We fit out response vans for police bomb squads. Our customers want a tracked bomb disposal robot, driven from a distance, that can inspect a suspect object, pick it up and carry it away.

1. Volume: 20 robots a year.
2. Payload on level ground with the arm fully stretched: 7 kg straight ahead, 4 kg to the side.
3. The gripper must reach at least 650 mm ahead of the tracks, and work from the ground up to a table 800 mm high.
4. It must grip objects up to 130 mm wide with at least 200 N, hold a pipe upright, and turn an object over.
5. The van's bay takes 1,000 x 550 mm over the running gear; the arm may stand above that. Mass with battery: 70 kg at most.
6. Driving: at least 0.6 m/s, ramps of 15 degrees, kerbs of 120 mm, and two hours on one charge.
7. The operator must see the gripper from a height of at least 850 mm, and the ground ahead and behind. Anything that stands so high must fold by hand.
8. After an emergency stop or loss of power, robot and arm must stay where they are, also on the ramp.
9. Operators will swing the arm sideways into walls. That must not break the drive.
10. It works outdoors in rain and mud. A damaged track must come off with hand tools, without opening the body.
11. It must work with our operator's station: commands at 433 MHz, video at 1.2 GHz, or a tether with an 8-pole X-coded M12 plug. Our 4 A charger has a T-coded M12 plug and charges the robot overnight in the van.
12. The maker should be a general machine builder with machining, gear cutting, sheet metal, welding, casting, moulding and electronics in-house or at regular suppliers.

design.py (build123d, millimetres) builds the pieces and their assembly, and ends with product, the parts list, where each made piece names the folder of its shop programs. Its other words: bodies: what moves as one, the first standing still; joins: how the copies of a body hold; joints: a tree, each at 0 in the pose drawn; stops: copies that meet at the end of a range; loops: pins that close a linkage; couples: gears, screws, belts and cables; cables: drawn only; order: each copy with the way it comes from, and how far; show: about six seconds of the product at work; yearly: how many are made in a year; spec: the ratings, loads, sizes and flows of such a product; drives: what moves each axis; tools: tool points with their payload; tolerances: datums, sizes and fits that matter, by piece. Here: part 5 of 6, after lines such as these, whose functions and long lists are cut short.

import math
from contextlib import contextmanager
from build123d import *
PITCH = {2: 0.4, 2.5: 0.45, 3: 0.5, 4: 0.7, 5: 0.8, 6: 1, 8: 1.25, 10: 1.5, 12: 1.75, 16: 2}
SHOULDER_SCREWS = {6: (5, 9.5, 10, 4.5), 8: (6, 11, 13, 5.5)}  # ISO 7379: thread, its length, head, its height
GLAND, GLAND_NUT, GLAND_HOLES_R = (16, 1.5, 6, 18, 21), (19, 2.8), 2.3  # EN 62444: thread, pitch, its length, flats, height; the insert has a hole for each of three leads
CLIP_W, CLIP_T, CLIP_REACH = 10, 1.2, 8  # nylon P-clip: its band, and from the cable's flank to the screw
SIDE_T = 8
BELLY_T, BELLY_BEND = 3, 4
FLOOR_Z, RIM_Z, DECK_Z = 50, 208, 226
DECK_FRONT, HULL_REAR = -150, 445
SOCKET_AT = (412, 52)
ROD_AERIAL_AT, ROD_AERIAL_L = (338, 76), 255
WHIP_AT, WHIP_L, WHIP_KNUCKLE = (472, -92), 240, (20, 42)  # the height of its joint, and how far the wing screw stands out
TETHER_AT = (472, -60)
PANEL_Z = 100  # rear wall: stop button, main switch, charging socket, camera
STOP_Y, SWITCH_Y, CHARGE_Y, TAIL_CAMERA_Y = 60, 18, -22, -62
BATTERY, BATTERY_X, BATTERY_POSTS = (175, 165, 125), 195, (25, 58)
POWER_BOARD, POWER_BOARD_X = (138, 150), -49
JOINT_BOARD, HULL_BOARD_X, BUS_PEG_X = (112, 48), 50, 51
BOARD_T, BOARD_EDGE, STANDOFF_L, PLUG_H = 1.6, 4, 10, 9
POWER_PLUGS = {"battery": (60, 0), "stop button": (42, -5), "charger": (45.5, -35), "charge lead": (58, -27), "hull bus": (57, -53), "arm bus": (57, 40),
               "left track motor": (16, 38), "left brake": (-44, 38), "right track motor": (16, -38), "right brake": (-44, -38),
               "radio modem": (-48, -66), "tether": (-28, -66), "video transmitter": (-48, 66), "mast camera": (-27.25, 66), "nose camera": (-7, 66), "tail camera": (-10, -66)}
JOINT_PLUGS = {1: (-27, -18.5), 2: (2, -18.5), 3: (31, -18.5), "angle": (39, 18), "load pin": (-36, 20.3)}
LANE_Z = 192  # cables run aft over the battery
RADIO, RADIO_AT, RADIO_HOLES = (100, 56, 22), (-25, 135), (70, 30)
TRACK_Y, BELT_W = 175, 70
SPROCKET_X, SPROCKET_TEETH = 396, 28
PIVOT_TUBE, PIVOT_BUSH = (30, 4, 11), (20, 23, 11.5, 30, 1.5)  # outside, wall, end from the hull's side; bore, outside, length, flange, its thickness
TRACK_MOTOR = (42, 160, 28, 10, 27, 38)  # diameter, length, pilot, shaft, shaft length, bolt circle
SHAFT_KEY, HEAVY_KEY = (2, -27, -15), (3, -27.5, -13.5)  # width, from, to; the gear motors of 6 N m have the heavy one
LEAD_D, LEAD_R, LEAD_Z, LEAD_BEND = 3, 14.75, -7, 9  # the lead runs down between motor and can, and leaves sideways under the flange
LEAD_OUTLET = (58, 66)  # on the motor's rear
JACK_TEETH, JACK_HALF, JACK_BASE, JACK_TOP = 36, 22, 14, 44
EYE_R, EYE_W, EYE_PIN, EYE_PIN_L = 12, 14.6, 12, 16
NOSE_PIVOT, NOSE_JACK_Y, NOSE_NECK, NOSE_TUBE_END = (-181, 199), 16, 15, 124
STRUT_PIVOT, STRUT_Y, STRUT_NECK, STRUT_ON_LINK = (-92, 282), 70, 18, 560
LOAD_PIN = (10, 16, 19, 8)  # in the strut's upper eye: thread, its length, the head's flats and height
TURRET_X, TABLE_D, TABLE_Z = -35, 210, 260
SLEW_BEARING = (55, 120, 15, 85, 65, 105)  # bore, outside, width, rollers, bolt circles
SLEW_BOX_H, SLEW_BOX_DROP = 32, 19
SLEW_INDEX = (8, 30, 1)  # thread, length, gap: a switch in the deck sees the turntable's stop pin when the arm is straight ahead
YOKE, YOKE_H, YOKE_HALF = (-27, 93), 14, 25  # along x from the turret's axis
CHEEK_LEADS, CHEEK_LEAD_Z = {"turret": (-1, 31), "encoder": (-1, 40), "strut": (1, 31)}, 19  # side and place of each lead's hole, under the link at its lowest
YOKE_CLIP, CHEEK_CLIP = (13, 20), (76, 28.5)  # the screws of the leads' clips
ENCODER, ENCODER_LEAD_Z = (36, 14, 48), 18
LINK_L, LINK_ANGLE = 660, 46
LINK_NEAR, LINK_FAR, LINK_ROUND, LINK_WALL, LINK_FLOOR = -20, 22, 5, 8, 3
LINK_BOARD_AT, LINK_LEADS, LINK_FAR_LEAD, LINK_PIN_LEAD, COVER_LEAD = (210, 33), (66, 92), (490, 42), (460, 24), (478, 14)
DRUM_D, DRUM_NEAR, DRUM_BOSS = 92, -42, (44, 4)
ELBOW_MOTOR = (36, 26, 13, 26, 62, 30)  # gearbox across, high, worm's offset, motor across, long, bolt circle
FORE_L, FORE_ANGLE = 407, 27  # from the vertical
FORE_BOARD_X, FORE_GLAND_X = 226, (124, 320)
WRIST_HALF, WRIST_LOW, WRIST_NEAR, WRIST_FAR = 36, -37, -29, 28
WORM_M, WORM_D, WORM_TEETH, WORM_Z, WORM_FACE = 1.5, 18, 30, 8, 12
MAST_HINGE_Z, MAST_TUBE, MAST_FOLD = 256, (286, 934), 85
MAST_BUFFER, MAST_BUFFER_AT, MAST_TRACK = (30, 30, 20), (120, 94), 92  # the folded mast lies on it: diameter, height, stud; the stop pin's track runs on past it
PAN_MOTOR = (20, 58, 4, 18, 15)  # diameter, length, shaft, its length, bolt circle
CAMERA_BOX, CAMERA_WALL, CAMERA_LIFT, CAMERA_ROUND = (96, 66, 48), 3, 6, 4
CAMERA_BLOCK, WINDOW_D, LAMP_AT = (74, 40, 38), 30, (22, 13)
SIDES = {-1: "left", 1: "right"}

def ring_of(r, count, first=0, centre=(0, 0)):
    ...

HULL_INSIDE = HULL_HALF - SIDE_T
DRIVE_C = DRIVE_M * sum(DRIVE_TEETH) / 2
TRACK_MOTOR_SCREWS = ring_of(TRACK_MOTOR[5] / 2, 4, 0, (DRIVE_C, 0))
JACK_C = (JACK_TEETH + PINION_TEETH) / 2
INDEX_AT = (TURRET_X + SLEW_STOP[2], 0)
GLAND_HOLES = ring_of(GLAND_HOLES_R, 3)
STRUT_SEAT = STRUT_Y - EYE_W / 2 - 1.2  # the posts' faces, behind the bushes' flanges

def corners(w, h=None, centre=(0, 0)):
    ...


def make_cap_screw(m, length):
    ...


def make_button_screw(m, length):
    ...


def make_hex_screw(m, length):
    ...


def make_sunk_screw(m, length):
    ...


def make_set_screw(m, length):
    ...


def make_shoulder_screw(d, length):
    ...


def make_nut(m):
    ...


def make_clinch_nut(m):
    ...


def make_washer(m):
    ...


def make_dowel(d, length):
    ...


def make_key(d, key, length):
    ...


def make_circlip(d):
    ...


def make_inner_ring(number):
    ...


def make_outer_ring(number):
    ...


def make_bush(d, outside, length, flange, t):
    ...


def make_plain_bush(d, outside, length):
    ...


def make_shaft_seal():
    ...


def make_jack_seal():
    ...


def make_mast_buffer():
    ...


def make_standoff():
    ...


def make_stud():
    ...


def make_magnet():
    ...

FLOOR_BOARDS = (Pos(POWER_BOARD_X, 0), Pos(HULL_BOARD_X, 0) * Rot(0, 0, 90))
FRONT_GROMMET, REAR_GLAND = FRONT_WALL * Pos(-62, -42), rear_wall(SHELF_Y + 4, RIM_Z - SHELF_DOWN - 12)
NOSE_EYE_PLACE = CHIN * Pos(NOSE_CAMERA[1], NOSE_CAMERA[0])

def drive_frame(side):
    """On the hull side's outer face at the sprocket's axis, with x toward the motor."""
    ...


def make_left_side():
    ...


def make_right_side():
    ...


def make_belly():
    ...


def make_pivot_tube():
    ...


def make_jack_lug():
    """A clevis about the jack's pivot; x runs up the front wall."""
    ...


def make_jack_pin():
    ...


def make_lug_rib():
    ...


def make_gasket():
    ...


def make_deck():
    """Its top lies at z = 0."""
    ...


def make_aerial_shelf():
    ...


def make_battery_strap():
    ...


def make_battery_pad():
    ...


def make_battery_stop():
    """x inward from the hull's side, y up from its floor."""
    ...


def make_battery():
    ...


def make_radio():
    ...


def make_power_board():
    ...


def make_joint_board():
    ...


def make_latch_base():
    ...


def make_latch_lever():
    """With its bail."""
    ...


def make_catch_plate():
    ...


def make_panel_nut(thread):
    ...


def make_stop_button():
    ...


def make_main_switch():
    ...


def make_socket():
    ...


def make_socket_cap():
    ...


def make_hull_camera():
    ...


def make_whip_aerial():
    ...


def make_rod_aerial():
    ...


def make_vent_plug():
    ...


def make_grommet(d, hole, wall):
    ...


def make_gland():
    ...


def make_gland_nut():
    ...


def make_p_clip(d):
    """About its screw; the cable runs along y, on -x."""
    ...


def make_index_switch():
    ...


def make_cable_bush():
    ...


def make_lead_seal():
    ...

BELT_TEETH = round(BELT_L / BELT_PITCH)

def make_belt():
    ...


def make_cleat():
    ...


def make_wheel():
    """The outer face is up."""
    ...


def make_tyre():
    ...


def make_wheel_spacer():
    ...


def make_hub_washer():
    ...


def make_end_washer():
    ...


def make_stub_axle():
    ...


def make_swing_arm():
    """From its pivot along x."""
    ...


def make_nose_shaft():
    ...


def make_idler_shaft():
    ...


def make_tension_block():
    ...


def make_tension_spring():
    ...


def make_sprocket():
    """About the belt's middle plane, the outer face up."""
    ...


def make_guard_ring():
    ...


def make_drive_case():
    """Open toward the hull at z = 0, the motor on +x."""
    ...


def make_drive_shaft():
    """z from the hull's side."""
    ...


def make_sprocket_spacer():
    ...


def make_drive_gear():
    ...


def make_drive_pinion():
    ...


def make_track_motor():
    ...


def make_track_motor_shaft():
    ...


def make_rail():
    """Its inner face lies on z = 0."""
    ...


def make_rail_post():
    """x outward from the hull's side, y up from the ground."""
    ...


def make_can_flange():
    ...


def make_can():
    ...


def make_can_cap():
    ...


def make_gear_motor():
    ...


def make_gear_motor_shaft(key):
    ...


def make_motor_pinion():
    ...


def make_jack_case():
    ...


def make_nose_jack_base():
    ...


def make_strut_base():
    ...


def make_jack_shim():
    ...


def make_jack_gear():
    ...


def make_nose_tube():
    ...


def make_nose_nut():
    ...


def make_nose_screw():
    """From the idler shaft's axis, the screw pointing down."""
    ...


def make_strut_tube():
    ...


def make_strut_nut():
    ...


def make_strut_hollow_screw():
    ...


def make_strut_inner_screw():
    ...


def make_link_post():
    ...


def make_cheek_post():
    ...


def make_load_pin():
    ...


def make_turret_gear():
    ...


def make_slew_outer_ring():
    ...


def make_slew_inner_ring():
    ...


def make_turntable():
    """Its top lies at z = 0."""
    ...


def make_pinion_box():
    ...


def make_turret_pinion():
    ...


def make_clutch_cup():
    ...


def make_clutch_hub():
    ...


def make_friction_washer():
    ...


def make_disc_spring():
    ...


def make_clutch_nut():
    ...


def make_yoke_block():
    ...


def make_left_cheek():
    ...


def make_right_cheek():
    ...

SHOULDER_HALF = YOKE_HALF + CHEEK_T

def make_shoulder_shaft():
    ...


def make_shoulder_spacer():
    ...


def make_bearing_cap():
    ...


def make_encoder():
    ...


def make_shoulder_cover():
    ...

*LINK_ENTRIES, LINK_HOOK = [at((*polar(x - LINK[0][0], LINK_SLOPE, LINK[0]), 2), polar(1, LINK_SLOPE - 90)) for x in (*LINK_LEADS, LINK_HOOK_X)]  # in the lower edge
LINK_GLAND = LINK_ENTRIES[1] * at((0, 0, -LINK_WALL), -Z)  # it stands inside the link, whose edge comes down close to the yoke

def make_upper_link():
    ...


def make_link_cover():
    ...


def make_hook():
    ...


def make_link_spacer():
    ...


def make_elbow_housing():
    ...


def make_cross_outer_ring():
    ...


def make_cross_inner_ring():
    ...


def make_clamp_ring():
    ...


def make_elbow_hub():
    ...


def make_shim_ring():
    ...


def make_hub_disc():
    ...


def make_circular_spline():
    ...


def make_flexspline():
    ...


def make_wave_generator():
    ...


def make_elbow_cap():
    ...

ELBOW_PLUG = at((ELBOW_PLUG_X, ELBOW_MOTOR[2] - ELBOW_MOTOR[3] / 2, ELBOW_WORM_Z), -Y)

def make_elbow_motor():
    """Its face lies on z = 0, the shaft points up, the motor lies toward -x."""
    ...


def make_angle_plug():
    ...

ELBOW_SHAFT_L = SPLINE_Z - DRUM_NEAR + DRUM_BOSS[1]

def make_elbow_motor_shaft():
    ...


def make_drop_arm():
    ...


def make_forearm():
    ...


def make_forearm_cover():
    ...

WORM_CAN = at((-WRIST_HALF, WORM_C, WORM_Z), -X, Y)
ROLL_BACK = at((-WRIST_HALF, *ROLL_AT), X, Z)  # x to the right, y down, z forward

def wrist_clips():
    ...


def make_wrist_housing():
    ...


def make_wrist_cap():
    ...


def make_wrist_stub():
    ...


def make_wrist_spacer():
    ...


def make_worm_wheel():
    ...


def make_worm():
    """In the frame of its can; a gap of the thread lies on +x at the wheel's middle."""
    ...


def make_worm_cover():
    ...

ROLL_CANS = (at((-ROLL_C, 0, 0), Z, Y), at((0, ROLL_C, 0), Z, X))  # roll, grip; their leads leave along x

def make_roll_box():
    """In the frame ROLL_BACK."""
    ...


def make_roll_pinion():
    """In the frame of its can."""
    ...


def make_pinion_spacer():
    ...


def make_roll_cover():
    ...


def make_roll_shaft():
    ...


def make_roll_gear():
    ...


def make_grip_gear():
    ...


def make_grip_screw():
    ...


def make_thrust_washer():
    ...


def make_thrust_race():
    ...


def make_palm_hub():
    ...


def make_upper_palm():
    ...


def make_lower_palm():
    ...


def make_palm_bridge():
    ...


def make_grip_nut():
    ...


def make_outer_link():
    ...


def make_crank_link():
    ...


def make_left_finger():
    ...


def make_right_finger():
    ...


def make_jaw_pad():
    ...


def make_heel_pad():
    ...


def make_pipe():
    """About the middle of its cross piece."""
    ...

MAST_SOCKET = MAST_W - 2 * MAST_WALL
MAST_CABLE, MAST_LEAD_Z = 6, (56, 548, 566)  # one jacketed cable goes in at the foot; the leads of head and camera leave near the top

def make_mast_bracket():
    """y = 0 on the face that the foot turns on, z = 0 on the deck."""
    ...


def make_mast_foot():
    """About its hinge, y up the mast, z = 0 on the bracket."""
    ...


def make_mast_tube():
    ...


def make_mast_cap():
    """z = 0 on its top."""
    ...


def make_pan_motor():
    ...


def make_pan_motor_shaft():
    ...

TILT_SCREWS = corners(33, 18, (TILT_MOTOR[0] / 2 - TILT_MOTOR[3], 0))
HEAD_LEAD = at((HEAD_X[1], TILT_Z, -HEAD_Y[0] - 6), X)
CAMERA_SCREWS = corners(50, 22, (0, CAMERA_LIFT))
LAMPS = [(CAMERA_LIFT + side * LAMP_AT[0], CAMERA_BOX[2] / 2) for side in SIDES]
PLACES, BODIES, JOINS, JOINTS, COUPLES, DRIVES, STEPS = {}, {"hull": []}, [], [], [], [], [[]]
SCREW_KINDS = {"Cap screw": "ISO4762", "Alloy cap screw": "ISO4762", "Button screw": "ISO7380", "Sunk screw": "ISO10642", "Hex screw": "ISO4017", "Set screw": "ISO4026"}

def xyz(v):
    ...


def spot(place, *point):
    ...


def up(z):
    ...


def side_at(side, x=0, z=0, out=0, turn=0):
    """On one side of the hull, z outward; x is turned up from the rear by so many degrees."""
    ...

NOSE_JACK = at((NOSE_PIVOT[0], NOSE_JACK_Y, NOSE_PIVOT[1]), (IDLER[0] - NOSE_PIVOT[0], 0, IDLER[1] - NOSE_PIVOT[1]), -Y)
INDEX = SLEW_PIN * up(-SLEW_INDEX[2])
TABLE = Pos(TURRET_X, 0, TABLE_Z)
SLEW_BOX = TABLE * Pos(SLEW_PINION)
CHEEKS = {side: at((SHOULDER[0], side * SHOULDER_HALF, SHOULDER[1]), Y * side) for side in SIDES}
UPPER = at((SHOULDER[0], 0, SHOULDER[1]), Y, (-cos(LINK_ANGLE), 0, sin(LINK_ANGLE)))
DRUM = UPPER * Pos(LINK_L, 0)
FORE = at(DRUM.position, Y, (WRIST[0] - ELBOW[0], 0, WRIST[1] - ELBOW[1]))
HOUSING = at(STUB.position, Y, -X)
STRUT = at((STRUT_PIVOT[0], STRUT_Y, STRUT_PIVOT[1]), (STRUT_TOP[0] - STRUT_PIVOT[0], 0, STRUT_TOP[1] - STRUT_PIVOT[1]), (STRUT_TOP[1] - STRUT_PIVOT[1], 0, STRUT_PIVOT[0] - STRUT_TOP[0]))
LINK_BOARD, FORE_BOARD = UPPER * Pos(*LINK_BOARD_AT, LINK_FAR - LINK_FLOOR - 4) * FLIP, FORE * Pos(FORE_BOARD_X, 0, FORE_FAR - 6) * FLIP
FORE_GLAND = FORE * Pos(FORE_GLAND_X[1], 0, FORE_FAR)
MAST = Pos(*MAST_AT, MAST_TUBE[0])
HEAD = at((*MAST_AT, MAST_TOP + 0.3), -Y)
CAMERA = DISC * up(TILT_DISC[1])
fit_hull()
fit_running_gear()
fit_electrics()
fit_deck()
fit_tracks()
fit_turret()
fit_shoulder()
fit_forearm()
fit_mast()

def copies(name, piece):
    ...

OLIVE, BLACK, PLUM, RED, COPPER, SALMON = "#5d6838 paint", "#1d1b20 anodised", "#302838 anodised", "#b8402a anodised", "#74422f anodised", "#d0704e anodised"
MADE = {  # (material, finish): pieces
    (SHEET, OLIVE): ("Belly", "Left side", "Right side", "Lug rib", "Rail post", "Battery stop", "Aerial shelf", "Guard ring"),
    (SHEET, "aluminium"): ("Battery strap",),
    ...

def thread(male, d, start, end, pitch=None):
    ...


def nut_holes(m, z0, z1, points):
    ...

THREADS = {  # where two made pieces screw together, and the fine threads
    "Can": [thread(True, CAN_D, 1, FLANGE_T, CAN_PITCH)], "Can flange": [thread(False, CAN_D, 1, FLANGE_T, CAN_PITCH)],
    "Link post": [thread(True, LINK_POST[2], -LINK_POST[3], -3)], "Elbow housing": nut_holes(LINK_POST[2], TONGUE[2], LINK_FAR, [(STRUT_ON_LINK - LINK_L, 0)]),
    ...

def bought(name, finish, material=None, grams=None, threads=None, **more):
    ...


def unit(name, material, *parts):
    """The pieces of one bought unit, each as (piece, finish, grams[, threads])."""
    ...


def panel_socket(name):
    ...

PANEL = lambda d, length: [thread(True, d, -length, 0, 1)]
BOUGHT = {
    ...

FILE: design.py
    **unit("planetary gear motor 42 mm 24 V 150 W 21:1, with encoder and spring brake", "steel",
           ("Track motor", "black paint", 1050, nut_holes(4, 0, -9, [(x - DRIVE_C, y) for x, y in TRACK_MOTOR_SCREWS])), ("Track motor shaft", "steel", 25)),
    **unit("worm gear motor 24 V 55 W 30:1, self-locking, 0.78 N m at 300 rpm, with encoder", "steel",
           ("Elbow motor", "#1d1b20 paint", 380, nut_holes(4, 0, -7, ring_of(ELBOW_MOTOR[5] / 2, 4, 45)) + [thread(False, 12, *(tuple(spot(ELBOW_PLUG, 0, 0, z)) for z in (1, -6)), 1)]),
           ("Elbow motor shaft", "steel", 30, [thread(False, 4, ELBOW_SHAFT_L - 10, ELBOW_SHAFT_L - 0.3)])),
    **unit("planetary gear motor 20 mm 24 V 3 W, 0.6 N m at 7.5 rpm, with encoder", "steel",
           ("Pan motor", "steel", 70, nut_holes(2, 0, -5, ring_of(PAN_MOTOR[4] / 2, 2))), ("Pan motor shaft", "steel", 3)),
    **unit("worm gear motor 46 x 32 24 V 4 W, 1 N m at 10 rpm, with encoder", "steel", ("Tilt motor", "steel", 147, nut_holes(3, 0, -6, TILT_SCREWS)), ("Tilt motor shaft", "steel", 6)),

    **unit("strain wave reducer, cup set, size 25, 160:1", "steel", ("Circular spline", "steel", 210), ("Flexspline", "steel", 84), ("Wave generator", "steel", 126)),
    **unit("telescopic lead screw, two stages with stop collars, Tr18x2 and Tr12x2, 348 stroke, with its nut", "steel",
           ("Strut nut", "bronze", 30), ("Strut hollow screw", "brass-plated steel", 280), ("Strut inner screw", "steel", 240)),
    **unit("crossed roller bearing 55 x 120 x 15, bolted", "bearing steel", ("Slew bearing outer ring", "steel", 631),
           ("Slew bearing inner ring", "steel", 369, nut_holes(5, 0, SLEW_BEARING[2], ring_of(SLEW_BEARING[4] / 2, 8, 22.5)))),
    **unit("crossed roller bearing 40 x 65 x 10", "bearing steel", ("Elbow bearing outer ring", "steel", 85), ("Elbow bearing inner ring", "steel", 65)),
    **unit("angular contact ball bearing 7001 B, 12 x 28 x 8", "bearing steel", ("Bearing 7001 outer ring", "steel", 13), ("Bearing 7001 inner ring", "steel", 8)),
    **unit("thrust ball bearing 8 x 16 x 5", "bearing steel", ("Thrust bearing race", "steel", 2.5), ("Thrust bearing washer", "steel", 1.5)),
    **unit("toggle latch 75 with catch plate", "steel", ("Latch base", "#c2c8b4 paint", 17), ("Latch lever", "#c2c8b4 paint", 28)),
    "Catch plate": bought("catch plate for toggle latch 75", "#c2c8b4 paint", "steel", 6),
    "Belt": bought(f"timing belt T20 x {BELT_W}, {BELT_TEETH} teeth, steel cords, with guide ridge", "#5f6a5c plastic", "TPU", 1150),
    "Jack shim": bought("shim ring DIN 988 20 x 28 x 1, from a set in steps of 0.025", "steel", "steel"),
    "Shim ring": bought("shim ring DIN 988 40 x 50 x 0.5, from a set in steps of 0.025", "steel", "steel"),
    "Disc spring": bought("disc spring 28 x 14.2 x 1.5, series A, 2.15 free, pressed to 1.7: 2640 N", "blackened steel", "spring steel", 5.4),
    "Shaft seal": bought("shaft seal DIN 3760 A 25 x 35 x 7", "black rubber", "rubber NBR", 6),
    "Jack seal": bought("radial shaft seal G 16 x 22 x 3", "black rubber", "rubber NBR", 1),
    "Worm wheel": bought("worm wheel, throated, module 1.5, 30 teeth, for a single-start worm of 18, CuSn12, bored and keyed", "bronze", "phosphor bronze", 150),
    "Mast buffer": bought("rubber buffer 30 x 30 M8, one stud", "black rubber", "rubber NR", 40, [thread(True, 8, -MAST_BUFFER[2], 0)]),
    "Battery": bought("LiFePO4 battery 25.6 V 30 Ah, with protection and thermistor", "black plastic", "ABS", 7000),
    "Radio modem": bought("radio modem 12 V 2 W, CAN", "aluminium", "aluminium", 190, nut_holes(4, 0, 8, corners(*RADIO_HOLES))),
    "Video transmitter": bought("video transmitter 12 V 6 W, three inputs chosen over CAN, line output", "aluminium", "aluminium", 190, nut_holes(4, 0, 8, corners(*RADIO_HOLES))),
    "Stop button": bought("emergency stop button 16 mm, 1 NC, 24 V 3 A, IP65", "red plastic", "PA6", 25, PANEL(16, 10)),
    "Main switch": bought("battery switch 16 mm, 32 V 40 A, IP65", "black plastic", "PA6", 45, PANEL(16, 10)),
    "Socket": panel_socket("A-coded, 17 poles"), "Tether socket": panel_socket("X-coded, 8 poles"), "Charging socket": panel_socket("T-coded, 4 poles 12 A"),
    "Socket cap": bought("screw cap M12 for a socket, IP67", "nickel", "brass", 12, PANEL(12, 8)),
    "Plug": bought("cable plug M12, A-coded, 17 poles, IP67", "nickel", "brass", 35, [thread(True, 12, -8.5, 0, 1)]),
    "Angle plug": bought("angled plug M12, Y-coded, 4 poles 6 A and 4 poles 0.5 A, IP67", "#3f6ea8 plastic", "PA6", 14, PANEL(12, 6)),
    "Hull camera": bought("flush camera 12 V 1 W, IP67", "black plastic", "aluminium", 25, PANEL(16, 22)),
    "Zoom camera": bought("zoom block camera 12 V 3 W, serial control", "black plastic", "ABS", 150, nut_holes(3, 0, -6, CAMERA_SCREWS)),
    "Window": bought("glass disc 30 x 2", "clear", "glass", 3.5),
    "Lamp": bought("LED bolt lamp M8 12 V 1 W", "chrome", "aluminium", 4, [thread(True, 8, -7, 0)]),
    "Encoder": bought("absolute magnetic encoder 36 mm, 5 V", "black plastic", "aluminium", 35),
    "Index switch": bought("inductive proximity sensor M8, 5 V, IP67", "nickel", "brass", 10, PANEL(*SLEW_INDEX[:2])),
    "Load pin": bought("load pin sensor 12 x 16 with stud M10, two axes, 5 kN, 12 V 0.3 W, CAN, IP67", "stainless steel", "stainless steel", 38, [thread(True, LOAD_PIN[0], -LOAD_PIN[1], -2)]),
    "Whip aerial": bought("whip aerial 433 MHz, on a folding foot", "blackened steel", "stainless steel", 70, PANEL(10, 11)),
    "Rod aerial": bought("rod aerial 1.2 GHz", "black plastic", "PC", 45, PANEL(10, 13)),
    "Vent plug": bought("membrane vent plug M12", "stainless steel", "stainless steel", 12, [thread(True, 12, -6, 0)]),
    "Lock pin": bought("ball lock pin 8 x 40, T handle, 28 kN double shear", "stainless steel", "stainless steel", 33),
    "Cable guide": bought("cable guide on a stalk, self-adhesive, eye 12", "#d0592e plastic", "PA6", 6),
    "Hook": bought("tool hook M6", "blackened steel", "steel", 20, [thread(True, 6, -7, 0)]),
    "Gland": bought("brass cable gland M16 x 1.5, insert with three holes of 3, IP68", "nickel", "brass", 26, [thread(True, GLAND[0], -GLAND[2], 0, GLAND[1])]),
    "Gland nut": bought("lock nut M16 x 1.5 for a cable gland", "nickel", "brass", 2, [thread(False, GLAND[0], 0, GLAND_NUT[1], GLAND[1])]),
    "Cable bush": bought("rubber cable bush 3 x 5.5 x 8", "black rubber", "rubber EPDM", 0.3),
    "Lead seal": bought("slit rubber grommet, slide-in, 6 x 10 x 3, for a lead of 3", "black rubber", "rubber EPDM", 0.2),
    "Star knob": bought("star knob DIN 6336 40 M8x40", "black plastic", "PA6", 42, [thread(True, 8, -40, 0)]),
    "Pipe": bought("steel pipe 1 inch with tee", "#a9adb2 paint", "steel", 2200, prop=True),
    "Standoff": {"bought": f"STANDOFF M3x{STANDOFF_L}"}, "Stud": {"bought": "STUD M5x15"}, "Magnet": {"bought": "MAGNET 6x3"},
}


def standard_part(name):
    """The entry of a part whose name holds its sizes."""
    kind, size = name.rsplit(" ", 1)
    if kind == "Alloy cap screw":
        return {"bought": f"{SCREW_KINDS[kind]} {size} 12.9", "finish": "blackened steel"}
    if kind in SCREW_KINDS:
        return {"bought": f"{SCREW_KINDS[kind]} {size}", "finish": "stainless steel"}
    if name.startswith("Bearing"):
        return {"bought": "BEARING " + name.split()[1]}
    d, *rest = (int(n) for n in size.lstrip("M").split("x"))
    if kind in ("Shoulder screw", "Bright shoulder screw"):
        m, long, _, _ = SHOULDER_SCREWS[d]
        return bought(f"shoulder screw ISO 7379 {size}-M{m}", "zinc steel" if "Bright" in kind else "blackened steel", "steel", threads=[thread(True, m, -long, -3 * PITCH[m])])
    if kind == "Panel nut":
        return bought(f"panel nut {size}x1", "nickel", "brass", threads=[thread(False, d, 0, 3, 1)])
    if kind == "Key":
        return bought(f"parallel key DIN 6885 A {rest[0]} x {rest[0]} x {rest[1]}", "steel", "steel")
    if kind == "Grommet":
        return bought(f"rubber grommet {size}", "black rubber", "rubber EPDM")
    if kind == "P-clip":
        return bought(f"nylon P-clip {d} mm, {CLIP_W} wide, M4, black", "black plastic", "PA6", flexible=True)
    if kind == "Bush":
        return bought(f"plain bush {size}, PTFE lined", "bronze", "bronze")
    if kind == "Circlip":
        return bought(f"external circlip DIN 471 {size}", "blackened steel", "spring steel", flexible=True)
    if name == "Washer M4":
        return bought("large washer ISO 7093 " + size, "zinc steel", "steel")
    return {"bought": {"Nut": "ISO4032 ", "Thin nut": "ISO4035 ", "Clinch nut": "CLINCH ", "Washer": "ISO7089 ", "Dowel": "ISO2338 "}[kind] + size}


PIECES = {name: {"folder": name.lower().replace(" ", "_"), "material": material, "finish": finish, **({"threads": THREADS[name]} if name in THREADS else {})}
          for (material, finish), names in MADE.items() for name in names}
PIECES["Dark can cap"] = {**PIECES["Can cap"], "finish": PLUM}
PIECES.update({name: BOUGHT.get(name) or standard_part(name) for name in PLACES if name not in PIECES})

# ================================================================ cables
# Supply rails
#   25.6 V 30 A   battery, main switch, 30 A fuse on the power board
#   charger 4 A   a diode, so that its socket is dead, a 5 A fuse and a twin lead of its own to the battery's posts: it charges with the main switch off, and makes
#                 nothing else live. The controller senses the charger, and keeps the relay open while it is plugged in
#   STOP 25.6 V   through a 2 A fuse and the stop button: the relay's coil and all five spring brakes, so that the button sets them whatever the motors generate
#   VM 25.6 V     behind the relay: both track bridges, and two buses to the joint boards, each with a 7.5 A blade fuse. A diode leads what the motors
#                 generate back to the battery, and a 30 V suppressor clamps it. Each driver reports its current, and the controllers keep each bus under 7 A
#   precharge     from STOP through 10 ohms (2.9 A, 0.1 s): the relay closes once the 1660 uF on VM are within 1.5 V of the battery, so that it makes 30 A at most
#   12 V 2 A      converter on the power board: radio, video, cameras, lamps, and over the bus the load pin and the logic of the joint boards
#   5 V, 3.3 V    on each board: controller, CAN, encoders, index switch
# Drivers and inputs
#   track motors 2 x 150 W    two IFX007T each on the power board, XT30; their brakes and encoders on a six-pole lead each
#   nose, pan, tilt           DRV8874 on the hull's joint board, which also reads the turret's index switch; the nose through the front grommet, the head through the deck's socket
#   turret, strut, elbow      DRV8874 on the upper link's joint board, which also reads the shoulder's absolute encoder and has the load pin's CAN plug
#   wrist, roll, jaws         DRV8874 on the forearm's joint board; each motor's lead carries its encoder and its brake too
#   current limits            set for each channel by its controller: 4.2 A for the 55 W motors, 2.2 A for the 35 W ones, 0.3 A for pan and tilt, less for a light grip
#   counts                    kept in FRAM while the robot is off; elbow, wrist, jaws, nose, pan and tilt are homed against their stops at low current. The index
#                             switch homes the turret each time it passes, which also puts its count right after the clutch has slipped
#   stop button               read by the power board, which keeps the relay open after a stop until the operator resets it
# zoom camera, two lamps    the deck's 17-pole socket: pan 4, tilt 4, 3.3 V, ground, 12 V, its return, lamps, zoom TX and RX
#   nose and tail cameras     a twin lead each, from a 12 V outlet of its own on the power board
#   three pictures            mast, nose and tail, each by coax to the video transmitter; from there to the rod aerial, and to the tether's socket
#   radio modem, tether       CAN on the power board; the whip aerial and the tether's socket through the rear gland
# Each grommet, bush and hole of a gland grips one cable of its own size. Plug housings are clipped onto the crimped leads after these are threaded through.
CABLES = []


def via(body, frame, *points):
    return [(body, (frame * Pos(p)).position) for p in points]


def cable(d, *runs, bend=4.5, finish="black rubber"):
    """Runs through the points, and rounds each corner by so many diameters, or as far as there is room."""
    bodies, points = zip(*(point for run in runs for point in run))
    legs = [b - a for a, b in zip(points, points[1:])]
    wanted = [0] + [bend * d * math.tan(math.radians(a.get_angle(b) / 2)) for a, b in zip(legs, legs[1:])] + [0]
    share = [min(1, leg.length / (a + b + 1e-9)) for leg, a, b in zip(legs, wanted, wanted[1:])]
    reach = [w * min(share[max(k - 1, 0):k + 1]) for k, w in enumerate(wanted)]
    through = []
    for k, leg in enumerate(legs):
        along = leg.normalized()
        for body, point in ((bodies[k], points[k] + along * reach[k]), (bodies[k + 1], points[k + 1] - along * reach[k + 1])):
            if not through or math.dist(through[-1][1], tuple(point)) > 1:
                through.append([body, xyz(point), xyz(along)])
    CABLES.append({"d": d, "finish": finish, "through": through})


def hull(*points):
    return via("hull", Pos(), *points)


def plug(name, rise, shift=0):
    """Straight up from a plug on the power board."""
    x, y = POWER_PLUGS[name]
    return hull(*[(POWER_BOARD_X + x, y + shift, z) for z in (FLOOR_Z + STANDOFF_L + BOARD_T + PLUG_H, rise)])


def channel(body, frame, n, rise):
    """Straight up from a motor's plug on a joint board."""
    return via(body, frame, *[(*JOINT_PLUGS[n], z) for z in (BOARD_T + PLUG_H, rise)])


def bus_end(body, frame, way, out):
    return via(body, frame, *[(way * (JOINT_BOARD[0] / 2 + x), 0, BOARD_T + 4) for x in (0, out)])


def can_lead(body, can, out):
    return via(body, can, (LEAD_R, 0, LEAD_OUTLET[0]), (LEAD_R, 0, LEAD_Z + LEAD_BEND), (LEAD_R, 0, LEAD_Z), (out, 0, LEAD_Z))


def over_battery(y, z=LANE_Z):
    return hull((BATTERY_X - 110, y, z), (BATTERY_X + 110, y, z))


def to_rear_wall(y, x, z=PANEL_Z):
    """Over the battery and between the track motors."""
    return over_battery(y) + hull((SPROCKET_X - 2 + PANEL_Z - z, y, z), (x, y, z))


def radio_end(side, way, out, dy=0, dz=0):
    return hull(*[(RADIO_AT[0] + way * (RADIO[0] / 2 + 8 + x), side * (HULL_INSIDE - RADIO[2] / 2) + dy, RADIO_AT[1] + dz) for x in (0, out)])


def to_deck(lane, x, y):
    """Over the battery and up into a fitting of the deck, with a loop that lets the deck rise by 200."""
    return over_battery(lane, LANE_Z + 8) + hull((BATTERY_X + 112, lane, 136), (BATTERY_X + 160, lane, 136), (BATTERY_X + 162, lane, LANE_Z), (x, y, LANE_Z), (x, y, DECK_Z - 13))


def through_gland(body, place, hole, start, end):
    return via(body, place, *[(*GLAND_HOLES[hole], z) for z in sorted((start, 0, GLAND[4], end), reverse=start > end)])


def to_shelf(lane, hole, out, x, y, below):
    """Through the rear gland, and up into a fitting of the aerial shelf."""
    return over_battery(lane) + through_gland("hull", REAR_GLAND, hole, -60, out) + hull((HULL_REAR + out, y, RIM_Z - below - 18), (x, y, RIM_Z - below - 6), (x, y, RIM_Z - below))


def wire_hull():
    node = up(FLOOR_Z + STANDOFF_L) * FLOOR_BOARDS[1]
    post_x, post_z = BATTERY_X - BATTERY[0] / 2 + BATTERY_POSTS[0], FLOOR_Z + BELLY_T + BATTERY[2] + 8.5
    cable(5, hull((post_x, BATTERY_POSTS[1], post_z), (215, BATTERY_POSTS[1], post_z), (270, 21, LANE_Z)), to_rear_wall(SWITCH_Y + 3, HULL_REAR - 34)[1:], finish="red rubber")
    cable(5, plug("battery", 130, 3.6), to_rear_wall(SWITCH_Y - 3, HULL_REAR - 34), finish="red rubber")
    cable(5, plug("battery", 115, -3.6), hull((85, -BATTERY_POSTS[1], post_z), (post_x, -BATTERY_POSTS[1], post_z)))
    cable(3, plug("stop button", 150), over_battery(STOP_Y - 8, 200), hull((394, STOP_Y, PANEL_Z), (HULL_REAR - 28, STOP_Y, PANEL_Z)))
    cable(4, plug("charger", 165), to_rear_wall(CHARGE_Y, HULL_REAR - 13))
    for side, finish in ((1, "red rubber"), (-1, "black rubber")):
        y = side * (BATTERY_POSTS[1] + 5)
        cable(3, plug("charge lead", 98, side * 2.5), hull((92, y, 104), (92, y, post_z - 1), (post_x, y, post_z - 1)), finish=finish)
    left, right = ((side_at(side) * drive_frame(side) * Pos(DRIVE_C, 0, -SIDE_T - TRACK_MOTOR[1])).position for side in SIDES)
    for d, name, dz, y in ((5, "track motor", 6, 66), (3.5, "brake", -6, 54)):
        cable(d, plug("left " + name, 100), hull((20, y, 112 + 1.5 * dz), (85, 92, 112 + dz), (290, 92, 112 + dz), (left.X, 92, left.Z + dz), (left.X, left.Y, left.Z + dz)))
        cable(d, plug("right " + name, 88), hull((20, -y, 136 + dz), (85, -92, 136 + dz), (225, -92, 136 + dz), (285, -92, right.Z + dz), (right.X, -92, right.Z + dz), (right.X, right.Y, right.Z + dz)))
    cable(5, plug("hull bus", 108), hull((HULL_BOARD_X, -76, 108)), bus_end("hull", node, -1, 20)[::-1])
    cable(3.5, plug("radio modem", RADIO_AT[1] - 14), radio_end(-1, -1, 36)[::-1])
    cable(3, plug("video transmitter", RADIO_AT[1] - 16), radio_end(1, -1, 36, dz=-1.5)[::-1])
    cable(2.5, via("hull", NOSE_EYE_PLACE, (-2, 0, -22), (-2, 0, -42)), hull((-135, 60, 150)), radio_end(1, -1, 46, dz=2)[::-1])
    cable(2.5, radio_end(1, 1, 30, -1.8, -1.8), hull((50, 60, 204), (50, -44, 204)), to_rear_wall(-44, HULL_REAR)[:2], hull((394, TAIL_CAMERA_Y, PANEL_Z), (HULL_REAR - 22, TAIL_CAMERA_Y, PANEL_Z)))
    cable(3, plug("nose camera", 102), hull((-115, 45, 104)), via("hull", NOSE_EYE_PLACE, (2, 0, -44), (2, 0, -22)))
    cable(3, plug("tail camera", 185), hull((30, -66, 204)), over_battery(-66, 204), hull((394, -66, PANEL_Z), (HULL_REAR - 22, TAIL_CAMERA_Y - 4, PANEL_Z)))
    cable(2, radio_end(1, 1, 24, 1.8, 1.8), to_deck(ROD_AERIAL_AT[1] - 4, *ROD_AERIAL_AT))
    cable(3, radio_end(-1, 1, 20), to_shelf(-78, 2, 34, *WHIP_AT, 11))
    cable(3, plug("tether", 175), to_shelf(-70, 0, 35, TETHER_AT[0], TETHER_AT[1] + 2, 13))
    cable(3, radio_end(1, 1, 38, 1.8, -1.8), hull((76, 60, 198), (76, -74, 198)), to_shelf(-74, 1, 31, TETHER_AT[0], TETHER_AT[1] - 2, 13))
    pins = corners(6, centre=SOCKET_AT)
    cable(3, channel("hull", node, 2, 130), to_deck(32, *pins[2]))
    cable(3, channel("hull", node, 3, 120), to_deck(36, *pins[0]))
    cable(3, plug("mast camera", 180), to_deck(40, *pins[3]))
    cable(2, radio_end(1, 1, 16, -1.8, 1.8), to_deck(44, *pins[1]))
    cable(3, channel("hull", node, "angle", 165), hull((INDEX_AT[0], 26, 165), (INDEX_AT[0], 26, 108), (*INDEX_AT, 108)), via("hull", INDEX, (0, 0, -SLEW_INDEX[1])))
    cable(LEAD_D, channel("hull", node, 1, 115), hull((-100, -42, 175)), via("hull", FRONT_GROMMET, (0, 0, -25), (0, 0, 22), (0, -26, 22)),
          can_lead("nose jack", NOSE_JACK * Pos(JACK_C, 0, NOSE_NECK + JACK_TOP), 52)[::-1])


def wire_arm():
    link, fore = LINK_BOARD, FORE_BOARD
    on_link, on_fore, on_turret = (lambda *points, body=body, frame=frame: via(body, frame, *points) for body, frame in (("shoulder", UPPER), ("elbow", FORE), ("turret", Pos())))
    slack = hull((-90, 45, 130), (-90, -45, 140), (TURRET_X, -45, 150), (TURRET_X, 0, 155), (TURRET_X, 0, 200))  # for the turret's twist, and to lift the deck
    # four leads, laced together, cross the shoulder in one loop in the link's middle plane; with the link down it lies in the yoke's trough and on the turntable
    cable(5, plug("arm bus", 120), slack, on_turret((TURRET_X, 0, 282), (-108, 0, 282)), on_link((180, -66, 2), (LINK_LEADS[0], -66, 2)),
          via("shoulder", UPPER * LINK_ENTRIES[0], (0, 0, 2), (0, 0, -82)), bus_end("shoulder", link, -1, 30)[::-1])

    def into_link(name, y, z, hole, lane):
        """Through the cheek and the clip on the yoke, along the harness and through the gland."""
        (side, x), (dx, _, dy) = CHEEK_LEADS[name], spot(LINK_GLAND, *GLAND_HOLES[hole], 0)
        return (via("turret", TABLE, (x, side * (SHOULDER_HALF + 12), CHEEK_LEAD_Z), (x, side * (SHOULDER_HALF + 2), CHEEK_LEAD_Z), (x, side * YOKE_HALF, CHEEK_LEAD_Z), (x, y, z), (YOKE_CLIP[0] + CLIP_W / 2, y, z), (0, y, z), (-73, y / 2, z + 2 * hole))
                + on_link((180, -60 - hole, dy + y / 4), (dx, -60, dy)) + through_gland("shoulder", UPPER * LINK_GLAND, hole, -LINK_WALL, 30) + on_link((dx + 8, lane, -11)))

    single, pair = (YOKE_H + CLIP_T + d / 2 for d in (LEAD_D, 2 * LEAD_D))
    clipped = YOKE_CLIP[1] - CLIP_REACH - LEAD_D / 2
    cable(LEAD_D, can_lead("turret", SLEW_BOX * up(SLEW_BOX_H), 45), into_link("turret", -clipped, pair, 2, 44), channel("shoulder", link, 2, 29)[::-1])
    cable(LEAD_D, can_lead("strut", STRUT * Pos(JACK_C, 0, STRUT_NECK + JACK_TOP), 42), on_turret((32, STRUT_Y, 350), (32, STRUT_Y, 279)), into_link("strut", clipped, single, 0, 56), channel("shoulder", link, 1, 29)[::-1])
    along = [(TURRET_X + CHEEK_CLIP[0] + x, -SHOULDER_HALF - CLIP_T - LEAD_D / 2, TABLE_Z + CHEEK_LEAD_Z) for x in (14, -10)]
    cable(LEAD_D, via("turret", CHEEKS[-1], (0, -ENCODER[0] / 2, ENCODER_LEAD_Z), (0, -68, ENCODER_LEAD_Z)), on_turret((85, -54, 258), *along, (20, -54, along[0][2])),
          into_link("encoder", LEAD_D - clipped, pair, 1, 28), channel("shoulder", link, "angle", 26)[::-1])
    outlet = STRUT_SEAT + EYE_PIN_L + LOAD_PIN[3] / 2
    cable(3, on_link((STRUT_ON_LINK, LOAD_PIN[2] / 2, outlet), (STRUT_ON_LINK, LINK_PIN_LEAD[1], outlet), (*LINK_PIN_LEAD, 50), (*LINK_PIN_LEAD, -13), (440, 29, -13), (270, 29, -13)), channel("shoulder", link, "load pin", 31)[::-1])
    cable(4, channel("shoulder", link, 3, 30), on_link((430, 54, -10), (COVER_LEAD[0] - 12, 40, 12), (*COVER_LEAD, 4), (*COVER_LEAD, -52), (510, -4, -58), (575, -44, -62), (638, -46, -65)),
          via("shoulder", DRUM * up(DRUM_NEAR - DRUM_BOSS[1]) * ELBOW_PLUG, (46, 0, 9), (22, 0, 9)), bend=6)
    cable(5, bus_end("shoulder", link, 1, 60), on_link((430, LINK_FAR_LEAD[1], -4), (*LINK_FAR_LEAD, -4), (*LINK_FAR_LEAD, 46), (590, 62, 50), (LINK_L + 4, 40, 80)),
          on_fore((30, 0, 84), (FORE_GLAND_X[0], 0, 84), (FORE_GLAND_X[0], 0, 34), (FORE_GLAND_X[0] + 23, 0, 34)), bus_end("elbow", fore, -1, 7)[::-1], bend=3.6)
    back = HOUSING * ROLL_BACK
    clipped = [spot(place, -CLIP_REACH - LEAD_D / 2 - across, 0, CLIP_T + d / 2) for d, place in wrist_clips() for across in range(0, d, LEAD_D)]
    ends = ((HOUSING * WORM_CAN, 36, ((43, 55, WORM_Z), (43, 20, 5)), clipped[0]),  # from their clips they pass the forearm ahead of its round end
            (back * ROLL_CANS[0], 54, ((-43, -83, -30), (-43, -83, 22), (-10, -43, 8)), clipped[2]), (back * ROLL_CANS[1], 34, ((-14, -39.5, 10),), clipped[1]))
    for n, (can, out, path, (cx, cy, cz)) in enumerate(ends, 1):
        (x, y), lane = JOINT_PLUGS[n], 3.1 * (n - 2)
        cable(LEAD_D, via("elbow", fore, (x, y, BOARD_T + PLUG_H + 1.5), (x + 18, -2 * lane, BOARD_T + PLUG_H + 4)),
              through_gland("elbow", FORE_GLAND, (n + 1) % 3, -21, 33), on_fore((FORE_L - 20, lane, 88 - 6 * n)),
              via("wrist", HOUSING, (cx + 4, cy, 88 - 6 * n), (cx, cy, WRIST_FAR), (cx, cy, cz - CLIP_W / 2 - LEAD_BEND), *path[::-1]), can_lead("wrist", can, out)[::-1], bend=3)


def wire_mast():
    top, (low, *exits) = DECK_Z + 57, MAST_LEAD_Z
    on_mast = lambda *points: via("mast", MAST, *points)
    wall, lane, fork = MAST_SOCKET / 2, (MAST_CABLE - MAST_SOCKET) / 2 + 0.1, MAST_TUBE[1] - MAST_TUBE[0] - PAN_MOTOR[1]
    # the jacket ends under the pan motor; the cores for the head and the camera turn back there, each set in a sleeve, to their grommets
    cable(MAST_CABLE, hull((*SOCKET_AT, top), (*SOCKET_AT, top + 70), (385, 85, top + 70)),
          on_mast((88, 0, low - 62), (46, 0, low - 62), (36, 0, low), (wall, 0, low), (lane, 0, low), (lane, 0, fork)), bend=4)
    head, camera = (on_mast((lane + 4.5, y, fork), (lane + 4.5, y, z), (wall - 2, 0, z), (x, 0, z), (x, 20, 610), (x, 20, 640)) for x, y, z in zip((32, 27), (3.2, 0), exits))
    cable(3, head, on_mast((108, 0, 650)), via("pan", HEAD * HEAD_LEAD, (0, 0, 36), (0, 0, -9.5)), bend=7)
    cable(3, camera, on_mast((105, 25, 660)), via("pan", HEAD, (115, 90, -25), (60, 90, -25)), via("tilt", CAMERA, *[(x, CAMERA_LIFT, CAMERA_BOX[2] / 2) for x in (-85, -CAMERA_BLOCK[0] / 2)]), bend=7)
    for side, (y, z) in zip(SIDES, LAMPS):
        back, flank = CAMERA_BOX[0] / 2 - 7, CAMERA_LIFT + side * CAMERA_BLOCK[1] / 2
        for dz, finish in ((-1, "red rubber"), (1, "black rubber")):
            cable(1.2, via("tilt", CAMERA * up(z + dz), (back, y, 0), (back - 10, y, 0), (10, flank + side * 6, 0), (-20, flank + side * 6, 0), (-26, flank, 0)), finish=finish)


wire_hull()
wire_arm()
wire_mast()

if __name__ == "__main__":
    assembly = Compound(children=[
        *copies("Belly", make_belly()),  # Belly
        *copies("Standoff", make_standoff()),  # Standoff
        *copies("Stud", make_stud()),  # Stud
        *copies("Clinch nut M5", make_clinch_nut(5)),  # Clinch nut M5
        *copies("Clinch nut M4", make_clinch_nut(4)),  # Clinch nut M4
        *copies("Jack lug", make_jack_lug()),  # Jack lug
        *copies("Lug rib", make_lug_rib()),  # Lug rib
        *copies("Left side", make_left_side()),  # Left side
        *copies("Right side", make_right_side()),  # Right side
        *copies("Pivot tube", make_pivot_tube()),  # Pivot tube
        *copies("Rail post", make_rail_post()),  # Rail post
        *copies("Battery stop", make_battery_stop()),  # Battery stop
        *copies("Stop button", make_stop_button()),  # Stop button
        *copies("Panel nut M16", make_panel_nut(16)),  # Panel nut M16
        *copies("Main switch", make_main_switch()),  # Main switch
        *copies("Hull camera", make_hull_camera()),  # Hull camera
        *copies("Charging socket", make_socket()),  # Charging socket
        *copies("Socket cap", make_socket_cap()),  # Socket cap
        *copies("Grommet 3x8x3", make_grommet(3, 8, 3)),  # Grommet 3x8x3
        *copies("Gland", make_gland()),  # Gland
        *copies("Gland nut", make_gland_nut()),  # Gland nut
        *copies("Aerial shelf", make_aerial_shelf()),  # Aerial shelf
        *copies("Button screw M5x10", make_button_screw(5, 10)),  # Button screw M5x10
        *copies("Tether socket", make_socket()),  # Tether socket
        *copies("Whip aerial", make_whip_aerial()),  # Whip aerial
        *copies("Panel nut M10", make_panel_nut(10)),  # Panel nut M10
        *copies("Stub axle", make_stub_axle()),  # Stub axle
        *copies("Washer M12", make_washer(12)),  # Washer M12
        *copies("Nut M12", make_nut(12)),  # Nut M12
        *copies("Track motor", make_track_motor()),  # Track motor
        *copies("Track motor shaft", make_track_motor_shaft()),  # Track motor shaft
        *copies("Sunk screw M4x16", make_sunk_screw(4, 16)),  # Sunk screw M4x16
        *copies("Drive pinion", make_drive_pinion()),  # Drive pinion
        *copies("Drive shaft", make_drive_shaft()),  # Drive shaft
        *copies("Key 20x6x14", make_key(20, 6, 14)),  # Key 20x6x14
        *copies("Drive gear", make_drive_gear()),  # Drive gear
        *copies("Bearing 6002 outer ring", make_outer_ring(6002)),  # Bearing 6002 outer ring
        *copies("Bearing 6002 inner ring", make_inner_ring(6002)),  # Bearing 6002 inner ring
        *copies("Dowel 4x12", make_dowel(4, 12)),  # Dowel 4x12
        *copies("Drive case", make_drive_case()),  # Drive case
        *copies("Bearing 6004 outer ring", make_outer_ring(6004)),  # Bearing 6004 outer ring
        *copies("Bearing 6004 inner ring", make_inner_ring(6004)),  # Bearing 6004 inner ring
        *copies("Shaft seal", make_shaft_seal()),  # Shaft seal
        *copies("Cap screw M5x25", make_cap_screw(5, 25)),  # Cap screw M5x25
        *copies("Sprocket spacer", make_sprocket_spacer()),  # Sprocket spacer
        *copies("Key 20x6x28", make_key(20, 6, 28)),  # Key 20x6x28
        *copies("Sprocket", make_sprocket()),  # Sprocket
        *copies("End washer", make_end_washer()),  # End washer
        *copies("Button screw M8x20", make_button_screw(8, 20)),  # Button screw M8x20
        *copies("Jack case", make_jack_case()),  # Jack case
        *copies("Bearing 7001 outer ring", make_outer_ring(7001)),  # Bearing 7001 outer ring
        *copies("Bearing 7001 inner ring", make_inner_ring(7001)),  # Bearing 7001 inner ring
        *copies("Jack seal", make_jack_seal()),  # Jack seal
        *copies("Nose tube", make_nose_tube()),  # Nose tube
        *copies("Key 12x2x14", make_key(12, 2, 14)),  # Key 12x2x14
        *copies("Jack gear", make_jack_gear()),  # Jack gear
        *copies("Circlip 12", make_circlip(12)),  # Circlip 12
        *copies("Dowel 3x10", make_dowel(3, 10)),  # Dowel 3x10
        *copies("Jack shim", make_jack_shim()),  # Jack shim
        *copies("Nose jack base", make_nose_jack_base()),  # Nose jack base
        *copies("Cap screw M3x16", make_cap_screw(3, 16)),  # Cap screw M3x16
        *copies("Lead seal", make_lead_seal()),  # Lead seal
        *copies("Gear motor 35", make_gear_motor()),  # Gear motor 35
        *copies("Gear motor 35 shaft", make_gear_motor_shaft(SHAFT_KEY)),  # Gear motor 35 shaft
        *copies("Can flange", make_can_flange()),  # Can flange
        *copies("Sunk screw M3x8", make_sunk_screw(3, 8)),  # Sunk screw M3x8
        *copies("Can", make_can()),  # Can
        *copies("Can cap", make_can_cap()),  # Can cap
        *copies("Motor pinion", make_motor_pinion()),  # Motor pinion
        *copies("Set screw M3x4", make_set_screw(3, 4)),  # Set screw M3x4
        *copies("Cap screw M3x12", make_cap_screw(3, 12)),  # Cap screw M3x12
        *copies("Bush 12x14x15", make_bush(12, 14, 15, 20, 1)),  # Bush 12x14x15
        *copies("Nose screw", make_nose_screw()),  # Nose screw
        *copies("Bush 18x20x17", make_bush(18, 20, 17, 26, 1)),  # Bush 18x20x17
        *copies("Nose nut", make_nose_nut()),  # Nose nut
        *copies("Button screw M5x12", make_button_screw(5, 12)),  # Button screw M5x12
        *copies("Jack pin", make_jack_pin()),  # Jack pin
        *copies("Bush 20x23x11", make_bush(*PIVOT_BUSH)),  # Bush 20x23x11
        *copies("Nose shaft", make_nose_shaft()),  # Nose shaft
        *copies("Swing arm", make_swing_arm()),  # Swing arm
        *copies("Dowel 6x36", make_dowel(6, 36)),  # Dowel 6x36
        *copies("Idler shaft", make_idler_shaft()),  # Idler shaft
        *copies("Tension spring", make_tension_spring()),  # Tension spring
        *copies("Tension block", make_tension_block()),  # Tension block
        *copies("Hub washer", make_hub_washer()),  # Hub washer
        *copies("Washer M6", make_washer(6)),  # Washer M6
        *copies("Hex screw M6x130", make_hex_screw(6, 130)),  # Hex screw M6x130
        *copies("Wheel", make_wheel()),  # Wheel
        *copies("Tyre", make_tyre()),  # Tyre
        *copies("Bearing 6001 outer ring", make_outer_ring(6001)),  # Bearing 6001 outer ring
        *copies("Bearing 6001 inner ring", make_inner_ring(6001)),  # Bearing 6001 inner ring
        *copies("Wheel spacer", make_wheel_spacer()),  # Wheel spacer
        *copies("Cap screw M6x16", make_cap_screw(6, 16)),  # Cap screw M6x16
        *copies("Radio modem", make_radio()),  # Radio modem
        *copies("Button screw M4x14", make_button_screw(4, 14)),  # Button screw M4x14
        *copies("Video transmitter", make_radio()),  # Video transmitter

        *copies("Power board", make_power_board()),  # Power board
        *copies("Cap screw M3x8", make_cap_screw(3, 8)),  # Cap screw M3x8
        *copies("Joint board", make_joint_board()),  # Joint board
        *copies("Battery", make_battery()),  # Battery
        *copies("Battery strap", make_battery_strap()),  # Battery strap
        *copies("Battery pad", make_battery_pad()),  # Battery pad
        *copies("Nut M5", make_nut(5)),  # Nut M5
        *copies("Deck", make_deck()),  # Deck
        *copies("Gasket", make_gasket()),  # Gasket
        *copies("Socket", make_socket()),  # Socket
        *copies("Rod aerial", make_rod_aerial()),  # Rod aerial
        *copies("Vent plug", make_vent_plug()),  # Vent plug
        *copies("Index switch", make_index_switch()),  # Index switch
        *copies("Panel nut M8", make_panel_nut(8)),  # Panel nut M8
        *copies("Dowel 8x24", make_dowel(8, 24)),  # Dowel 8x24
        *copies("Button screw M5x16", make_button_screw(5, 16)),  # Button screw M5x16
        *copies("Catch plate", make_catch_plate()),  # Catch plate
        *copies("Button screw M4x8", make_button_screw(4, 8)),  # Button screw M4x8
        *copies("Latch base", make_latch_base()),  # Latch base
        *copies("Latch lever", make_latch_lever()),  # Latch lever
        *copies("Belt", make_belt()),  # Belt
        *copies("Cleat", make_cleat()),  # Cleat
        *copies("Guard ring", make_guard_ring()),  # Guard ring
        *copies("Rail", make_rail()),  # Rail
        *copies("Sunk screw M6x25", make_sunk_screw(6, 25)),  # Sunk screw M6x25
        *copies("Turret gear", make_turret_gear()),  # Turret gear
        *copies("Slew bearing outer ring", make_slew_outer_ring()),  # Slew bearing outer ring
        *copies("Slew bearing inner ring", make_slew_inner_ring()),  # Slew bearing inner ring
        *copies("Cap screw M5x30", make_cap_screw(5, 30)),  # Cap screw M5x30
        *copies("Turntable", make_turntable()),  # Turntable
        *copies("Cap screw M5x20", make_cap_screw(5, 20)),  # Cap screw M5x20
        *copies("Yoke block", make_yoke_block()),  # Yoke block
        *copies("Dowel 6x20", make_dowel(6, 20)),  # Dowel 6x20
        *copies("Grommet 5x8x3", make_grommet(5, 8, 3)),  # Grommet 5x8x3
        *copies("Left cheek", make_left_cheek()),  # Left cheek
        *copies("Bearing 6005 outer ring", make_outer_ring(6005)),  # Bearing 6005 outer ring
        *copies("Bearing 6005 inner ring", make_inner_ring(6005)),  # Bearing 6005 inner ring
        *copies("Cap screw M6x20", make_cap_screw(6, 20)),  # Cap screw M6x20
        *copies("Pinion box", make_pinion_box()),  # Pinion box
        *copies("Bearing 6902 outer ring", make_outer_ring(6902)),  # Bearing 6902 outer ring
        *copies("Bearing 6902 inner ring", make_inner_ring(6902)),  # Bearing 6902 inner ring
        *copies("P-clip 6", make_p_clip(6)),  # P-clip 6
        *copies("P-clip 3", make_p_clip(3)),  # P-clip 3
        *copies("Clutch cup", make_clutch_cup()),  # Clutch cup
        *copies("Friction washer", make_friction_washer()),  # Friction washer
        *copies("Clutch hub", make_clutch_hub()),  # Clutch hub
        *copies("Disc spring", make_disc_spring()),  # Disc spring
        *copies("Clutch nut", make_clutch_nut()),  # Clutch nut
        *copies("Key 12x4x18", make_key(12, 4, 18)),  # Key 12x4x18
        *copies("Turret pinion", make_turret_pinion()),  # Turret pinion
        *copies("Circlip 15", make_circlip(15)),  # Circlip 15
        *copies("Gear motor 231", make_gear_motor()),  # Gear motor 231
        *copies("Gear motor 231 shaft", make_gear_motor_shaft(HEAVY_KEY)),  # Gear motor 231 shaft
        *copies("Cap screw M3x45", make_cap_screw(3, 45)),  # Cap screw M3x45
        *copies("Shoulder shaft", make_shoulder_shaft()),  # Shoulder shaft
        *copies("Link spacer", make_link_spacer()),  # Link spacer
        *copies("Upper link", make_upper_link()),  # Upper link
        *copies("Grommet 5x8x8", make_grommet(5, 8, 8)),  # Grommet 5x8x8
        *copies("Hook", make_hook()),  # Hook
        *copies("Link cover", make_link_cover()),  # Link cover
        *copies("Grommet 4x8x2", make_grommet(4, 8, 2)),  # Grommet 4x8x2
        *copies("Button screw M4x10", make_button_screw(4, 10)),  # Button screw M4x10
        *copies("Elbow housing", make_elbow_housing()),  # Elbow housing
        *copies("Cap screw M6x30", make_cap_screw(6, 30)),  # Cap screw M6x30
        *copies("Elbow bearing outer ring", make_cross_outer_ring()),  # Elbow bearing outer ring
        *copies("Elbow bearing inner ring", make_cross_inner_ring()),  # Elbow bearing inner ring
        *copies("Clamp ring", make_clamp_ring()),  # Clamp ring
        *copies("Sunk screw M3x10", make_sunk_screw(3, 10)),  # Sunk screw M3x10
        *copies("Shim ring", make_shim_ring()),  # Shim ring
        *copies("Elbow hub", make_elbow_hub()),  # Elbow hub
        *copies("Hub disc", make_hub_disc()),  # Hub disc
        *copies("Flexspline", make_flexspline()),  # Flexspline
        *copies("Alloy cap screw M6x20", make_cap_screw(6, 20)),  # Alloy cap screw M6x20
        *copies("Circular spline", make_circular_spline()),  # Circular spline
        *copies("Elbow motor", make_elbow_motor()),  # Elbow motor
        *copies("Elbow motor shaft", make_elbow_motor_shaft()),  # Elbow motor shaft
        *copies("Elbow cap", make_elbow_cap()),  # Elbow cap
        *copies("Wave generator", make_wave_generator()),  # Wave generator
        *copies("Washer M4", make_washer(4)),  # Washer M4
        *copies("Alloy cap screw M4x30", make_cap_screw(4, 30)),  # Alloy cap screw M4x30
        *copies("Angle plug", make_angle_plug()),  # Angle plug
        *copies("Link post", make_link_post()),  # Link post
        *copies("Shoulder spacer", make_shoulder_spacer()),  # Shoulder spacer
        *copies("Right cheek", make_right_cheek()),  # Right cheek
        *copies("Magnet", make_magnet()),  # Magnet
        *copies("Button screw M8x16", make_button_screw(8, 16)),  # Button screw M8x16
        *copies("Bearing cap", make_bearing_cap()),  # Bearing cap
        *copies("Cap screw M4x16", make_cap_screw(4, 16)),  # Cap screw M4x16
        *copies("Encoder", make_encoder()),  # Encoder
        *copies("Shoulder cover", make_shoulder_cover()),  # Shoulder cover
        *copies("Cable bush", make_cable_bush()),  # Cable bush
        *copies("Sunk screw M4x40", make_sunk_screw(4, 40)),  # Sunk screw M4x40
        *copies("Cheek post", make_cheek_post()),  # Cheek post
        *copies("Load pin", make_load_pin()),  # Load pin
        *copies("Strut tube", make_strut_tube()),  # Strut tube
        *copies("Strut base", make_strut_base()),  # Strut base
        *copies("Strut nut", make_strut_nut()),  # Strut nut
        *copies("Strut hollow screw", make_strut_hollow_screw()),  # Strut hollow screw
        *copies("Strut inner screw", make_strut_inner_screw()),  # Strut inner screw
        *copies("Drop arm", make_drop_arm()),  # Drop arm
        *copies("Forearm", make_forearm()),  # Forearm
        *copies("Dowel 5x16", make_dowel(5, 16)),  # Dowel 5x16
        *copies("Cap screw M3x6", make_cap_screw(3, 6)),  # Cap screw M3x6
        *copies("Forearm cover", make_forearm_cover()),  # Forearm cover
        *copies("Alloy cap screw M6x16", make_cap_screw(6, 16)),  # Alloy cap screw M6x16
        *copies("Shoulder screw 8x10", make_shoulder_screw(8, 10)),  # Shoulder screw 8x10
        *copies("Wrist housing", make_wrist_housing()),  # Wrist housing
        *copies("Bearing 6900 outer ring", make_outer_ring(6900)),  # Bearing 6900 outer ring
        *copies("Bearing 6900 inner ring", make_inner_ring(6900)),  # Bearing 6900 inner ring
        *copies("Wrist stub", make_wrist_stub()),  # Wrist stub
        *copies("Key 16x5x10", make_key(16, 5, 10)),  # Key 16x5x10
        *copies("Worm wheel", make_worm_wheel()),  # Worm wheel
        *copies("Wrist cap", make_wrist_cap()),  # Wrist cap
        *copies("Bearing 6804 outer ring", make_outer_ring(6804)),  # Bearing 6804 outer ring
        *copies("Bearing 6804 inner ring", make_inner_ring(6804)),  # Bearing 6804 inner ring
        *copies("Worm", make_worm()),  # Worm
        *copies("Bearing 6000 outer ring", make_outer_ring(6000)),  # Bearing 6000 outer ring
        *copies("Bearing 6000 inner ring", make_inner_ring(6000)),  # Bearing 6000 inner ring
        *copies("Button screw M6x10", make_button_screw(6, 10)),  # Button screw M6x10
        *copies("Worm cover", make_worm_cover()),  # Worm cover
        *copies("Bearing 6802 outer ring", make_outer_ring(6802)),  # Bearing 6802 outer ring
        *copies("Bearing 6802 inner ring", make_inner_ring(6802)),  # Bearing 6802 inner ring
        *copies("Gear motor 103", make_gear_motor()),  # Gear motor 103
        *copies("Gear motor 103 shaft", make_gear_motor_shaft(SHAFT_KEY)),  # Gear motor 103 shaft
        *copies("Dark can cap", make_can_cap()),  # Dark can cap
        *copies("Roll shaft", make_roll_shaft()),  # Roll shaft
        *copies("Bush 8x10x5", make_plain_bush(8, 10, 5)),  # Bush 8x10x5
        *copies("Key 15x3x10", make_key(15, 3, 10)),  # Key 15x3x10
        *copies("Roll box", make_roll_box()),  # Roll box
        *copies("Roll pinion", make_roll_pinion()),  # Roll pinion
        *copies("Pinion spacer", make_pinion_spacer()),  # Pinion spacer
        *copies("Roll gear", make_roll_gear()),  # Roll gear
        *copies("Palm hub", make_palm_hub()),  # Palm hub
        *copies("Grip nut", make_grip_nut()),  # Grip nut
        *copies("Grip screw", make_grip_screw()),  # Grip screw
        *copies("Grip gear", make_grip_gear()),  # Grip gear
        *copies("Key 8x3x12", make_key(8, 3, 12)),  # Key 8x3x12
        *copies("Thin nut M8", make_nut(8)),  # Thin nut M8
        *copies("Thrust bearing race", make_thrust_race()),  # Thrust bearing race
        *copies("Thrust bearing washer", make_thrust_washer()),  # Thrust bearing washer
        *copies("Roll cover", make_roll_cover()),  # Roll cover
        *copies("Button screw M3x8", make_button_screw(3, 8)),  # Button screw M3x8
        *copies("Palm bridge", make_palm_bridge()),  # Palm bridge
        *copies("Bush 6x8x12", make_bush(6, 8, 12, 12, 1)),  # Bush 6x8x12
        *copies("Thin nut M6", make_nut(6)),  # Thin nut M6
        *copies("Lower palm", make_lower_palm()),  # Lower palm
        *copies("Crank link", make_crank_link()),  # Crank link
        *copies("Outer link", make_outer_link()),  # Outer link
        *copies("Upper palm", make_upper_palm()),  # Upper palm
        *copies("Cap screw M5x35", make_cap_screw(5, 35)),  # Cap screw M5x35
        *copies("Cap screw M4x35", make_cap_screw(4, 35)),  # Cap screw M4x35
        *copies("Bright shoulder screw 6x25", make_shoulder_screw(6, 25)),  # Bright shoulder screw 6x25
        *copies("Left finger", make_left_finger()),  # Left finger
        *copies("Jaw pad", make_jaw_pad()),  # Jaw pad
        *copies("Heel pad", make_heel_pad()),  # Heel pad
        *copies("Shoulder screw 6x25", make_shoulder_screw(6, 25)),  # Shoulder screw 6x25
        *copies("Right finger", make_right_finger()),  # Right finger
        *copies("Wrist spacer", make_wrist_spacer()),  # Wrist spacer
        *copies("Pipe", make_pipe()),  # Pipe
        *copies("Mast bracket", make_mast_bracket()),  # Mast bracket
        *copies("Cap screw M6x25", make_cap_screw(6, 25)),  # Cap screw M6x25
        *copies("Mast buffer", make_mast_buffer()),  # Mast buffer
        *copies("Mast foot", make_mast_foot()),  # Mast foot
        *copies("Mast tube", make_mast_tube()),  # Mast tube
        *copies("Grommet 6x10x2", make_grommet(6, 10, 2)),  # Grommet 6x10x2
        *copies("Grommet 3x8x2", make_grommet(3, 8, 2)),  # Grommet 3x8x2
        *copies("Mast cap", make_mast_cap()),  # Mast cap
        *copies("Pan motor", make_pan_motor()),  # Pan motor
        *copies("Pan motor shaft", make_pan_motor_shaft()),  # Pan motor shaft
        *copies("Cap screw M2x8", make_cap_screw(2, 8)),  # Cap screw M2x8
        *copies("Button screw M3x6", make_button_screw(3, 6)),  # Button screw M3x6
